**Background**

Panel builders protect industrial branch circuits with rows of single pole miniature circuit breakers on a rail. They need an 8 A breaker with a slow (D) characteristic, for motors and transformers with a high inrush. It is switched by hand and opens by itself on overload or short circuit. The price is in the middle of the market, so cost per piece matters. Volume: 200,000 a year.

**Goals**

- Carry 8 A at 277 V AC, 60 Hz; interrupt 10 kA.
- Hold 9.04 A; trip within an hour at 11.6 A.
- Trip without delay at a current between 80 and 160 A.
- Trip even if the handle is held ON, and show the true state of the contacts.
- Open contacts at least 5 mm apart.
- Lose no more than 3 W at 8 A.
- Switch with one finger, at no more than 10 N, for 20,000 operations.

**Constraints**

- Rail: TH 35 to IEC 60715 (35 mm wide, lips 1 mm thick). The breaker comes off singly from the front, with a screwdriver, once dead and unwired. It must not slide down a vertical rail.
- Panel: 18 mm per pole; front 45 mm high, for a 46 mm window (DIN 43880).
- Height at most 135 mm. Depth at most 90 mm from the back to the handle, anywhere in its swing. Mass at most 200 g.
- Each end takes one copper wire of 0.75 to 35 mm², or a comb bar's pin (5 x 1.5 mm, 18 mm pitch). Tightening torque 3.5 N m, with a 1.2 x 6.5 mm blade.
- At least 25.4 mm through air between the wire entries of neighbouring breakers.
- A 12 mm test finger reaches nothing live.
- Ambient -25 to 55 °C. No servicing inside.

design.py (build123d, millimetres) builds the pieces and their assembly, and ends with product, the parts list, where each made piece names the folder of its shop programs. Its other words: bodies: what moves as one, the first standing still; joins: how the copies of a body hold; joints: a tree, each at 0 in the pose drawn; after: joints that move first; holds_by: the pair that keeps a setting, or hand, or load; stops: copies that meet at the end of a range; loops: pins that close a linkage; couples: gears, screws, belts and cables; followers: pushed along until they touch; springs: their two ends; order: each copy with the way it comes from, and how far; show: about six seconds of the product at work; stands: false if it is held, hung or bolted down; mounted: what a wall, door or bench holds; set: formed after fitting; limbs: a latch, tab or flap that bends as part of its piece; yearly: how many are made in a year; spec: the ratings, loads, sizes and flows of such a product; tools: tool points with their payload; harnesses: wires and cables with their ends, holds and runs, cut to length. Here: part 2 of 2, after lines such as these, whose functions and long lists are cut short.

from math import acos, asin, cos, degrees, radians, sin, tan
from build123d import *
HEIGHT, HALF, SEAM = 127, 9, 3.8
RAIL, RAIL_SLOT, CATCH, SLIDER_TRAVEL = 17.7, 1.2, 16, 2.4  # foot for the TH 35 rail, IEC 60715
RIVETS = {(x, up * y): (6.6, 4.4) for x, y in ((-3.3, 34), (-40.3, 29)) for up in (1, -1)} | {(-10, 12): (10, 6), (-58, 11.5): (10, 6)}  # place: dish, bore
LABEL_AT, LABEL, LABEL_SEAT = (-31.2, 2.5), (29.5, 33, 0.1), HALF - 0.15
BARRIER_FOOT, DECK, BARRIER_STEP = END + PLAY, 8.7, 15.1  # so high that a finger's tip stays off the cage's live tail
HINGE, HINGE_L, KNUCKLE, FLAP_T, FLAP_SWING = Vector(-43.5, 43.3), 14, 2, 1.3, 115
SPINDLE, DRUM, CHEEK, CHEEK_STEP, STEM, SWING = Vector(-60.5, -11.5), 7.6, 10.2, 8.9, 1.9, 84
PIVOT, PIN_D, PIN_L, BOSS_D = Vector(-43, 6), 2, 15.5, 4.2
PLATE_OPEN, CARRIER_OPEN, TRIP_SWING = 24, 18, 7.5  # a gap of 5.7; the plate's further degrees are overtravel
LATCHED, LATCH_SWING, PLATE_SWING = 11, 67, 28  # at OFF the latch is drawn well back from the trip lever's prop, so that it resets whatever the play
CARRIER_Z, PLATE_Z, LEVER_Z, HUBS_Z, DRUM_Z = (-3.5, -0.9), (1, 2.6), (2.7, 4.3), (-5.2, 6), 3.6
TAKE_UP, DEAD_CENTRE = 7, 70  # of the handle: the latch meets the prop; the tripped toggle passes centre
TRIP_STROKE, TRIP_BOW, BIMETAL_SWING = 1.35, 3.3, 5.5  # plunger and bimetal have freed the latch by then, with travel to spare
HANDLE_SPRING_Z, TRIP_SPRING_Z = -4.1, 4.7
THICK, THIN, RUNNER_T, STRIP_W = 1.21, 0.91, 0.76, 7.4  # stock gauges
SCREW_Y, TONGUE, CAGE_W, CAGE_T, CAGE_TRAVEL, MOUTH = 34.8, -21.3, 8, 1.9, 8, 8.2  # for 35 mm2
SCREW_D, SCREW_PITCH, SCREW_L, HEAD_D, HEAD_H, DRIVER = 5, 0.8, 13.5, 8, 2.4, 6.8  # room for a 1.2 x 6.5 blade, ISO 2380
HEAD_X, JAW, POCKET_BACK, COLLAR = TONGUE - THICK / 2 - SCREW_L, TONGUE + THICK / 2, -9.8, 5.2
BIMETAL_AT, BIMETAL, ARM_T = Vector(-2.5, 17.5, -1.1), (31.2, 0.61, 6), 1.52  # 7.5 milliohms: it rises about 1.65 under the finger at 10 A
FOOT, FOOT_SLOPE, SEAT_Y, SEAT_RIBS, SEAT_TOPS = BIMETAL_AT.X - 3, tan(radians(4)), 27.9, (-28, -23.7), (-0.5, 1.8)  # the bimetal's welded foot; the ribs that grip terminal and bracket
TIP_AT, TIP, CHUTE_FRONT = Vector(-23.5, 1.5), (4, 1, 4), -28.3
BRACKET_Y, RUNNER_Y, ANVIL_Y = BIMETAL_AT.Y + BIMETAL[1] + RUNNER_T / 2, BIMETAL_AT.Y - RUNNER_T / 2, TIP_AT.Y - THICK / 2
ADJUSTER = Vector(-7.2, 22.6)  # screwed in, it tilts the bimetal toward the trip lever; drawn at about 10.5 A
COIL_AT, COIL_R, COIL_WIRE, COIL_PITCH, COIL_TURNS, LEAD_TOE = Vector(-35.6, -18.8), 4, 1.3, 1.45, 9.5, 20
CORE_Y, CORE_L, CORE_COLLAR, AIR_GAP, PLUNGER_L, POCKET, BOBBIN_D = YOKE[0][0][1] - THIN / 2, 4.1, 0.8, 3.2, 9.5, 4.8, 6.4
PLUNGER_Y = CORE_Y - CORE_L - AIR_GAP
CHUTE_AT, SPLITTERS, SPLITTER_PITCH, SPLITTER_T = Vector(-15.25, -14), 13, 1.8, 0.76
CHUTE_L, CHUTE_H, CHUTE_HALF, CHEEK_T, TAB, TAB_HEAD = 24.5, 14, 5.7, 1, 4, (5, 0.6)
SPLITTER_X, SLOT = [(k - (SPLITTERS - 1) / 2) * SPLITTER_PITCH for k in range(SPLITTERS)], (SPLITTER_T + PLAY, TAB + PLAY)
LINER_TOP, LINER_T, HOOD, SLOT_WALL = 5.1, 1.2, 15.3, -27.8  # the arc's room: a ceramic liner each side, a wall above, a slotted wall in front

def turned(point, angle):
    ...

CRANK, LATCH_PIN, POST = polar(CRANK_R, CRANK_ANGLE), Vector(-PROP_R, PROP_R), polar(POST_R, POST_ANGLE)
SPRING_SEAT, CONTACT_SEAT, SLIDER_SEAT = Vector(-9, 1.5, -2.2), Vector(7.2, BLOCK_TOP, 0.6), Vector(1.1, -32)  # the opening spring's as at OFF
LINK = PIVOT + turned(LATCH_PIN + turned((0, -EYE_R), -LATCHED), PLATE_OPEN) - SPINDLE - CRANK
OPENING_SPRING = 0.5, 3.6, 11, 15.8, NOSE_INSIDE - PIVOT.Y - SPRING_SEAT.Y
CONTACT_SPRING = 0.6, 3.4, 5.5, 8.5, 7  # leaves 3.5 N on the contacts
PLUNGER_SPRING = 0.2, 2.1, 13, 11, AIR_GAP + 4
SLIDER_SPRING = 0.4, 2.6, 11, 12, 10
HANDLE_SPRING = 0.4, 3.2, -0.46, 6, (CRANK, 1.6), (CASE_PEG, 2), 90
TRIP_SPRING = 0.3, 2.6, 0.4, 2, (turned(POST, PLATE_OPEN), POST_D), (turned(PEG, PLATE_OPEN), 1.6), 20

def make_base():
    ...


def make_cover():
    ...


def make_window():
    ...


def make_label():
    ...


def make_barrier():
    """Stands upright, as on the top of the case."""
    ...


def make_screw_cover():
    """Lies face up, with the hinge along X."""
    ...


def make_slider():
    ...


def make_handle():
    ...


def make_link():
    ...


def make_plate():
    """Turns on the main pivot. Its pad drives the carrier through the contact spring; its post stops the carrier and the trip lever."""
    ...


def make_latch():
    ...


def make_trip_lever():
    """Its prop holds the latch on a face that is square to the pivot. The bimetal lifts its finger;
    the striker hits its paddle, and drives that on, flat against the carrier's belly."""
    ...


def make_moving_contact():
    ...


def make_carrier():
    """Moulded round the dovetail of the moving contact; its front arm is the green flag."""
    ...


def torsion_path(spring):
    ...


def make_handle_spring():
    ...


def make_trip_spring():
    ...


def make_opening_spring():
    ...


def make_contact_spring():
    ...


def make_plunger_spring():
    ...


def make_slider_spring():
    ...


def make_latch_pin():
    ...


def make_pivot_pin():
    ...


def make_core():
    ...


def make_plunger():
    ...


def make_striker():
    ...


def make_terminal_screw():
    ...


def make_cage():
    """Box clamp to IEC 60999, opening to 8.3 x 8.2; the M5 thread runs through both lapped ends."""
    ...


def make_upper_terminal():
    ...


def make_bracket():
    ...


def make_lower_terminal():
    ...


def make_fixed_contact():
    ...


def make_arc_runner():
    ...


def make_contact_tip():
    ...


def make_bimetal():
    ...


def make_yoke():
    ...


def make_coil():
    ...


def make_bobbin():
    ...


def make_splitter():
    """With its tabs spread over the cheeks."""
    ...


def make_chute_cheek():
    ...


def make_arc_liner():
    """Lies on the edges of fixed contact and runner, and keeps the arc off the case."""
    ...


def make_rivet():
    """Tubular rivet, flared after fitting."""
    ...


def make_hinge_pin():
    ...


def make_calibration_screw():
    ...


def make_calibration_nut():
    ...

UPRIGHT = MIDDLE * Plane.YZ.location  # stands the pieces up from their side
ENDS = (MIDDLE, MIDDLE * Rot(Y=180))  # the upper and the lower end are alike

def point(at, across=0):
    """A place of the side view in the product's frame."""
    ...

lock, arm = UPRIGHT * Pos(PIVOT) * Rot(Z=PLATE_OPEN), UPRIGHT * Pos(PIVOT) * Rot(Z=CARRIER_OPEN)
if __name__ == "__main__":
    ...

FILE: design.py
    barrier, screw_cover, hinge_pin, cage, screw = make_barrier(), make_screw_cover(), make_hinge_pin(), make_cage(), make_terminal_screw()
    rivet, pivot_pin, splitter, cheek, liner = make_rivet(), make_pivot_pin(), make_splitter(), make_chute_cheek(), make_arc_liner()
    assembly = Compound(children=[
        UPRIGHT * make_base(),  # Base-1
        UPRIGHT * make_cover(),  # Cover-1
        *[UPRIGHT * Pos(at) * rivet for at in RIVETS],  # Rivet
        UPRIGHT * make_window(),  # Window-1
        UPRIGHT * Pos(*LABEL_AT, LABEL_SEAT) * make_label(),  # Label-1
        *[end * Pos(Z=BARRIER_FOOT) * barrier for end in ENDS],  # Barrier
        *[end * Pos(0, HINGE.X, HINGE.Y) * Rot(X=90) * screw_cover for end in ENDS],  # Screw cover
        *[end * Pos(-HINGE_L / 2, HINGE.X, HINGE.Y) * Rot(Y=90) * hinge_pin for end in ENDS],  # Hinge pin
        UPRIGHT * make_slider(),  # Rail slider-1
        Pos(point(SLIDER_SEAT)) * make_slider_spring(),  # Slider spring-1
        *[UPRIGHT * Pos(at.X, at.Y, -PIN_L / 2) * pivot_pin for at in (SPINDLE, PIVOT)],  # Pivot pin
        UPRIGHT * Pos(SPINDLE) * make_handle(),  # Handle-1
        UPRIGHT * Pos(SPINDLE.X, SPINDLE.Y, HANDLE_SPRING_Z) * make_handle_spring(),  # Handle spring-1
        UPRIGHT * Plane(SPINDLE + CRANK, x_dir=LINK, z_dir=(0, 0, 1)).location * make_link(),  # Link-1
        lock * make_plate(),  # Plate-1
        lock * Pos(LATCH_PIN) * Rot(Z=-LATCHED) * Pos(-LATCH_PIN.X, -LATCH_PIN.Y, LEVER_Z[0]) * make_latch(),  # Latch-1
        lock * Pos(LATCH_PIN) * make_latch_pin(),  # Latch pin-1
        lock * make_trip_lever(),  # Trip lever-1
        UPRIGHT * Pos(PIVOT.X, PIVOT.Y, TRIP_SPRING_Z) * make_trip_spring(),  # Trip spring-1
        arm * make_carrier(),  # Carrier-1
        arm * make_moving_contact(),  # Moving contact-1
        arm * Pos(CONTACT_SEAT) * Rot(X=-90) * make_contact_spring(),  # Contact spring-1
        Pos(point(PIVOT + SPRING_SEAT)) * make_opening_spring(),  # Opening spring-1
        *[end * Pos(0, TONGUE, SCREW_Y) * Rot(Z=90) * cage for end in ENDS],  # Cage
        *[end * Pos(0, HEAD_X, SCREW_Y) * Rot(X=90) * screw for end in ENDS],  # Terminal screw
        UPRIGHT * make_upper_terminal(),  # Upper terminal-1
        UPRIGHT * make_bracket(),  # Bracket-1
        UPRIGHT * Pos(BIMETAL_AT) * make_bimetal(),  # Bimetal-1
        UPRIGHT * make_arc_runner(),  # Arc runner-1
        Pos(point((ADJUSTER.X, BRACKET_Y + RUNNER_T / 2 + (FOOT - ADJUSTER.X + 1.15) * FOOT_SLOPE + 8))) * make_calibration_screw(),  # Calibration screw-1
        Pos(point(ADJUSTER)) * make_calibration_nut(),  # Calibration nut-1
        UPRIGHT * make_fixed_contact(),  # Fixed contact-1
        UPRIGHT * Pos(TIP_AT) * make_contact_tip(),  # Contact tip-1
        UPRIGHT * make_lower_terminal(),  # Lower terminal-1
        UPRIGHT * make_yoke(),  # Yoke-1
        Pos(point(COIL_AT)) * make_coil(),  # Coil-1
        Pos(point((COIL_AT.X, CORE_Y))) * make_bobbin(),  # Bobbin-1
        Pos(point((COIL_AT.X, CORE_Y))) * make_core(),  # Core-1
        Pos(point((COIL_AT.X, PLUNGER_Y))) * make_plunger(),  # Plunger-1
        Pos(point((COIL_AT.X, PLUNGER_Y - POCKET))) * make_striker(),  # Striker-1
        Pos(point((COIL_AT.X, CORE_Y - CORE_L - PLUNGER_SPRING[4]))) * make_plunger_spring(),  # Plunger spring-1
        *[Pos(point(CHUTE_AT + (x, 0))) * Rot(X=90) * splitter for x in SPLITTER_X],  # Splitter
        *[UPRIGHT * Pos(CHUTE_AT.X, CHUTE_AT.Y, side * (CHUTE_HALF + CHEEK_T / 2)) * cheek for side in (-1, 1)],  # Chute cheek
        *[UPRIGHT * Pos(Z=side * (LINER_TOP - LINER_T / 2)) * liner for side in (-1, 1)],  # Arc liner
    ])

ACROSS, REAR, UP = Vector(1, 0, 0), Vector(0, 1, 0), Vector(0, 0, 1)
GREY = "#c4c8c6 plastic"
MADE = {
    "Base": ("PA6-GF30 V0", GREY), "Cover": ("PA6-GF30 V0", GREY), "Barrier": ("PA6 V0", GREY), "Screw cover": ("PA6 V0", GREY),
    "Window": ("PC V0", "clear"), "Label": ("polyester film", "white plastic"), "Rail slider": ("acetal (POM)", GREY),
    "Handle": ("PA6-GF30 V0", "black plastic"), "Plate": ("PBT-GF30 V0", "#c0281e plastic"), "Carrier": ("PBT-GF30 V0", "#7fb030 plastic"),
    "Trip lever": ("PBT-GF30 V0", "white plastic"), "Bobbin": ("PBT-GF30 V0", "white plastic"),
    "Link": ("stainless steel 304", "stainless steel"), "Latch": ("stainless steel 420", "stainless steel"),
    "Latch pin": ("cold-heading steel C10C", "zinc steel"), "Pivot pin": ("cold-heading steel C10C", "nickel"),
    **{f"{name} spring": ("spring steel", "steel") for name in ("Handle", "Contact", "Trip", "Opening", "Slider")},
    "Plunger spring": ("stainless steel 304", "stainless steel"),
    "Cage": ("steel DC01", "zinc steel"), "Terminal screw": ("bolt steel 23MnB4", "zinc steel"),
    "Upper terminal": ("copper ETP", "tin"), "Lower terminal": ("copper ETP", "tin"), "Fixed contact": ("copper ETP", "copper"),
    "Moving contact": ("copper ETP", "silver"), "Contact tip": ("silver contact AgC 5", "silver"),
    "Bimetal": ("bimetal strip steel", "steel"),
    "Bracket": ("stainless steel 304", "stainless steel"), "Arc runner": ("steel DC01", "copper"), "Yoke": ("steel DC01", "zinc steel"),
    "Coil": ("copper ETP", "copper"),
    "Core": ("cold-heading steel C10C", "nickel"), "Plunger": ("cold-heading steel C10C", "nickel"), "Striker": ("brass C260", "brass"),
    "Splitter": ("steel DC01", "nickel"), "Chute cheek": ("vulcanised fibre", "#b5403a plastic"), "Arc liner": ("ceramic steatite", "white ceramic")}
THREADS = {name: {"threads": [{"male": male, "d": SCREW_D, "pitch": SCREW_PITCH, "from": start, "to": end}]}
           for name, male, start, end in (("Cage", False, [-4.65, 0, 0], [-0.8, 0, 0]), ("Terminal screw", True, [0, 0, -SCREW_L], [0, 0, -1.2]))}
STAKED = {"Splitter": {"set": True}}
PLATES = [f"Splitter-{k + 1}" for k in range(SPLITTERS)]
RIVET_COPIES = [f"Rivet-{k + 1}" for k in range(len(RIVETS))]
TERMINALS = ((1, "upper", 1), (2, "lower", -1))


def put(*copies, way=ACROSS, travel=25):
    return {"put": list(copies), "from": way, "travel": travel}


def torsion(copy, spring, centre, across, first, second):
    path = torsion_path(spring)
    return {"copy": copy, "from": [first, point(centre + path @ 0, across)], "to": [second, point(centre + path @ 1, across)]}


product = {
    "name": "Single-pole miniature circuit breaker",
    "yearly": 200000,
    "pieces": {
        **{name: {"folder": name.lower().replace(" ", "_"), "material": material, "finish": finish} | (THREADS | STAKED).get(name, {}) for name, (material, finish) in MADE.items()},
        "Rivet": {"bought": "tubular rivet DIN 7340 A 2.5 x 0.3 x 17", "material": "brass C260", "finish": "nickel", "grams": 0.3, "set": True},
        "Hinge pin": {"bought": "coiled spring pin, light duty, ISO 8751 1.5 x 14", "material": "stainless spring steel 301", "finish": "stainless steel", "grams": 0.1},
        "Calibration screw": {"bought": "ISO4026 M3x8"}, "Calibration nut": {"bought": "ISO4032 M3"}},
    "bodies": {
        "case": ["Base-1"], "handle": ["Handle-1"], "link": ["Link-1"], "plate": ["Plate-1", "Latch pin-1"], "latch": ["Latch-1"],
        "trip lever": ["Trip lever-1"], "carrier": ["Carrier-1", "Moving contact-1"], "plunger": ["Plunger-1", "Striker-1"], "slider": ["Rail slider-1"],
        **{f"{end} {body}": [f"{piece}-{n}"] for n, end, _ in TERMINALS for body, piece in (("screw", "Terminal screw"), ("cage", "Cage"), ("flap", "Screw cover"))}},
    "joins": [
        ["Pivot pin-1", "Base-1", "press"], ["Pivot pin-2", "Base-1", "press"], ["Latch pin-1", "Plate-1", "press"], ["Label-1", "Cover-1", "glue"],
        *[[copy, "Cover-1", "stake"] for copy in RIVET_COPIES],
        *[[f"Barrier-{n}", half, "snap"] for n in (1, 2) for half in ("Base-1", "Cover-1")], *[[f"Hinge pin-{n}", f"Barrier-{n}", "press"] for n in (1, 2)],
        ["Carrier-1", "Moving contact-1", "overmould"], ["Core-1", "Bobbin-1", "press"],
        ["Calibration screw-1", "Calibration nut-1", "glue"],  # a drop of locking lacquer, after calibration
        ["Coil-1", "Fixed contact-1", "solder"], ["Coil-1", "Lower terminal-1", "solder"],  # resistance brazes with phosphor-copper foil
        ["Contact tip-1", "Fixed contact-1", "solder"], ["Bracket-1", "Upper terminal-1", "solder"],  # silver brazes
        ["Bimetal-1", "Bracket-1", "weld"], ["Arc runner-1", "Bimetal-1", "weld"],  # resistance welds, which leave the working length cold
        *[[plate, f"Chute cheek-{n}", "stake"] for plate in PLATES for n in (1, 2)]],
    "joints": [
        {"name": "handle", "type": "hinge", "on": "case", "moves": "handle", "at": point(SPINDLE), "axis": -ACROSS, "range": [0, SWING], "after": {"latch": 0}},
        {"name": "link", "type": "hinge", "on": "handle", "moves": "link", "at": point(SPINDLE + CRANK, 2), "axis": ACROSS},
        {"name": "plate", "type": "hinge", "on": "case", "moves": "plate", "at": point(PIVOT, PLATE_Z[0]), "axis": -ACROSS, "range": [0, PLATE_SWING], "after": {"latch": 0}},
        {"name": "latch", "type": "hinge", "on": "plate", "moves": "latch", "at": point(PIVOT + turned(LATCH_PIN, PLATE_OPEN), LEVER_Z[0]), "axis": ACROSS,
         "range": [0, LATCH_SWING], "after": {"handle": DEAD_CENTRE}},  # it passes LATCHED only after striker or bimetal has turned the trip lever
        {"name": "trip", "type": "hinge", "on": "plate", "moves": "trip lever", "at": point(PIVOT, LEVER_Z[0]), "axis": ACROSS, "range": [0, TRIP_SWING]},
        {"name": "contact", "type": "hinge", "on": "case", "moves": "carrier", "at": point(PIVOT, CARRIER_Z[1]), "axis": -ACROSS, "range": [0, CARRIER_OPEN]},
        {"name": "plunger", "type": "slide", "on": "case", "moves": "plunger", "at": point((COIL_AT.X, PLUNGER_Y)), "axis": UP, "range": [0, AIR_GAP]},
        {"name": "slider", "type": "slide", "on": "case", "moves": "slider", "at": point(SLIDER_SEAT), "axis": -UP, "range": [0, SLIDER_TRAVEL]},
        *[joint for n, end, up in TERMINALS for joint in (
            {"name": f"{end} flap", "type": "hinge", "on": "case", "moves": f"{end} flap", "at": point((HINGE.X, up * HINGE.Y)), "axis": ACROSS * -up,
             "range": [0, FLAP_SWING], "holds_by": [f"Hinge pin-{n}", f"Screw cover-{n}"]},
            {"name": f"{end} screw", "type": "hinge", "on": "case", "moves": f"{end} screw", "at": point((HEAD_X, up * SCREW_Y)), "axis": REAR,
             "range": [0, 360 * CAGE_TRAVEL / SCREW_PITCH]},
            {"name": f"{end} cage", "type": "slide", "on": "case", "moves": f"{end} cage", "at": point((TONGUE, up * SCREW_Y)), "axis": -REAR, "range": [0, CAGE_TRAVEL]})]],
    "loops": [{"between": ["link", "latch"], "at": point(SPINDLE + CRANK + LINK, 3.3), "axis": ACROSS}],
    "couples": [{"follows": f"{end} cage", "drive": f"{end} screw", "ratio": SCREW_PITCH / 360, "between": [f"Cage-{n}", f"Terminal screw-{n}"]} for n, end, _ in TERMINALS],
    "followers": [{"joint": "contact", "between": ["Carrier-1", "Plate-1"], "toward": 1},
                  {"joint": "trip", "between": ["Trip lever-1", "Striker-1", "bimetal", "Latch-1"], "toward": -1}],
    "limbs": [{"name": "bimetal", "of": "Bimetal-1", "box": [[-BIMETAL[0] - 1, -1, -4], [-7, 2, 4]],  # heat bows its whole length
               "at": point(BIMETAL_AT + (-7, BIMETAL[1] / 2)), "axis": -ACROSS, "range": [0, BIMETAL_SWING], "holds_by": "load"}],
    "stops": [
        {"joint": "handle", "at": 0, "between": ["Handle-1", "Base-1"]}, {"joint": "handle", "at": SWING, "between": ["Handle-1", "Base-1"]},
        {"joint": "trip", "at": 0, "between": ["Trip lever-1", "Plate-1"]}, {"joint": "trip", "at": TRIP_SWING, "between": ["Trip lever-1", "Carrier-1"]},
        {"joint": "latch", "at": 0, "between": ["Latch-1", "Plate-1"]}, {"joint": "latch", "at": LATCH_SWING, "between": ["Latch-1", "Plate-1"]},
        {"joint": "contact", "at": 0, "between": ["Carrier-1", "Base-1"]}, {"joint": "contact", "at": CARRIER_OPEN, "between": ["Moving contact-1", "Contact tip-1"]},
        {"joint": "plunger", "at": 0, "between": ["Plunger-1", "Bobbin-1"]}, {"joint": "plunger", "at": AIR_GAP, "between": ["Plunger-1", "Core-1"]},
        {"joint": "slider", "at": 0, "between": ["Rail slider-1", "Base-1"]}, {"joint": "slider", "at": SLIDER_TRAVEL, "between": ["Rail slider-1", "Base-1"]}],
    "springs": [
        torsion("Handle spring-1", HANDLE_SPRING, SPINDLE, HANDLE_SPRING_Z, "handle", "case"),
        torsion("Trip spring-1", TRIP_SPRING, PIVOT, TRIP_SPRING_Z, "plate", "trip lever"),
        {"copy": "Contact spring-1", "from": ["carrier", point(PIVOT + turned(CONTACT_SEAT, CARRIER_OPEN))],
         "to": ["plate", point(PIVOT + turned(CONTACT_SEAT + (0, CONTACT_SPRING[4]), CARRIER_OPEN))]},
        {"copy": "Opening spring-1", "from": ["carrier", point(PIVOT + SPRING_SEAT)], "to": ["case", point(PIVOT + SPRING_SEAT) + UP * OPENING_SPRING[4]]},
        {"copy": "Plunger spring-1", "from": ["plunger", point((COIL_AT.X, CORE_Y - CORE_L - PLUNGER_SPRING[4]))], "to": ["case", point((COIL_AT.X, CORE_Y - CORE_L))]},
        {"copy": "Slider spring-1", "from": ["case", point(SLIDER_SEAT)], "to": ["slider", point(SLIDER_SEAT) + UP * SLIDER_SPRING[4]]}],
    "harnesses": [{
        "name": "Braid", "after": "@contact arm",
        "ends": {"arm": {"on": "Moving contact-1", "by": "weld", "at": point(PIVOT + turned((12.7, 0), CARRIER_OPEN), -ARM_T / 2), "out": [-0.75, -0.25, 0.6]},
                 "strip": {"on": "bimetal", "by": "weld", "at": point(BIMETAL_AT + (-27, BIMETAL[1])), "out": [0.8, 0.45, 0.4]}},
        "runs": [["arm", 46, point((-32, 15), -5.8), point((-28, 21), -5.8), point((-20.5, 21), -2), point((-23, 21), 4), "strip"]],
        "wires": [["Pole", "arm.1", "strip.1", "1 mm2 PTFE flex brown", 8]]}],
    "order": [
        {"group": "cartridge", "steps": [{"put": ["Bobbin-1"]}, *[put(copy, way=UP) for copy in ("Plunger-1", "Striker-1", "Plunger spring-1", "Core-1")]]},
        {"group": "magnetic set", "steps": [
            {"put": ["Fixed contact-1"]}, put("Contact tip-1", way=UP), put("Coil-1", way=-REAR), put("Lower terminal-1", way=REAR), put("Yoke-1", way=-REAR),
            put("@cartridge", way=-UP), put("Cage-2", way=-UP), put("Terminal screw-2", way=-REAR)]},
        {"group": "contact arm", "steps": [{"put": ["Moving contact-1"]}, put("Carrier-1")]},
        {"group": "thermal set", "steps": [
            {"put": ["Upper terminal-1"]}, *[put(copy, way=-UP) for copy in ("Bracket-1", "Bimetal-1", "Arc runner-1")], put("@contact arm"),
            put("Cage-1", way=UP), put("Terminal screw-1", way=-REAR)]},
        {"group": "chute", "steps": [{"put": ["Chute cheek-1"]}, put(*PLATES), put("Chute cheek-2")]},
        {"group": "adjuster", "steps": [{"put": ["Calibration nut-1"]}, put("Calibration screw-1", way=UP)]},
        {"group": "lock", "steps": [{"put": ["Plate-1"]}, put("Latch-1"), put("Latch pin-1")]},
        {"group": "catch", "steps": [{"put": ["Rail slider-1"]}, put("Slider spring-1", way=-UP, travel=2.5) | {"path": [[0, 0, -2.5], [0, -10, 0]]}]},
        {"put": ["Base-1"]}, put("Pivot pin-1", "Pivot pin-2"),
        *map(put, ("Handle spring-1", "Arc liner-1", "@magnetic set", "@thermal set", "@adjuster", "@chute", "Arc liner-2", "Opening spring-1")),
        put("Contact spring-1") | {"path": [1.4 * UP.rotate(Axis.X, CARRIER_OPEN), 25 * ACROSS]},
        *map(put, ("@lock", "Trip lever-1", "Trip spring-1", "Handle-1", "Link-1", "Window-1", "@catch", "Cover-1")),
        put(*RIVET_COPIES, way=-ACROSS),
        *[step for n, _, up in TERMINALS for step in (put(f"Barrier-{n}", way=UP * up), put(f"Screw cover-{n}", way=-REAR), put(f"Hinge pin-{n}", way=ACROSS * -up))],
        put("Label-1")],
    "show": [
        *[{"move": move, "seconds": 0.5} for move in ({"upper flap": FLAP_SWING}, {"upper screw": 1800}, {"upper flap": 0})],
        *[step for trip, travel in (("plunger", TRIP_STROKE), ("bimetal", TRIP_BOW)) for step in (
            {"move": {"handle": TAKE_UP, "plate": 0}, "seconds": 0.15}, {"move": {"handle": SWING, "latch": LATCHED}, "seconds": 0.9}, {"move": {trip: travel}, "seconds": 0.6},
            {"move": {"handle": DEAD_CENTRE, "latch": LATCH_SWING}, "seconds": 0.3}, {"move": {trip: 0}, "seconds": 0.1},
            {"move": {"handle": 0, "plate": 0}, "seconds": 0.5})]],
    "stands": False, "mounted": ["Base-1"],  # clipped to the rail by the hooks of both shells and the slider
    "spec": {"size": [2 * HALF, 76, HEIGHT], "grams": 175, "volts": 277, "amps": 8, "hz": 60, "ka": 10, "watts_lost": 2.5, "ip": 20, "celsius": [-25, 55],
             "mates": [["Base-1", "DIN foot"], ["Cage-1", "comb terminal"], ["Cage-2", "comb terminal"]],
             "swap": {"pull": -REAR, "grip": "Base-1", "release": "slider", "live": False, "tools": True},
             "work": [{"drive": "handle", "by": "finger", "out": "contact", "travel": CARRIER_OPEN, "newtons": 50}],  # N mm: at least 2.5 N at the contacts
             "loads": [{"joint": "upper screw", "newton_metres": 3.5}]}}
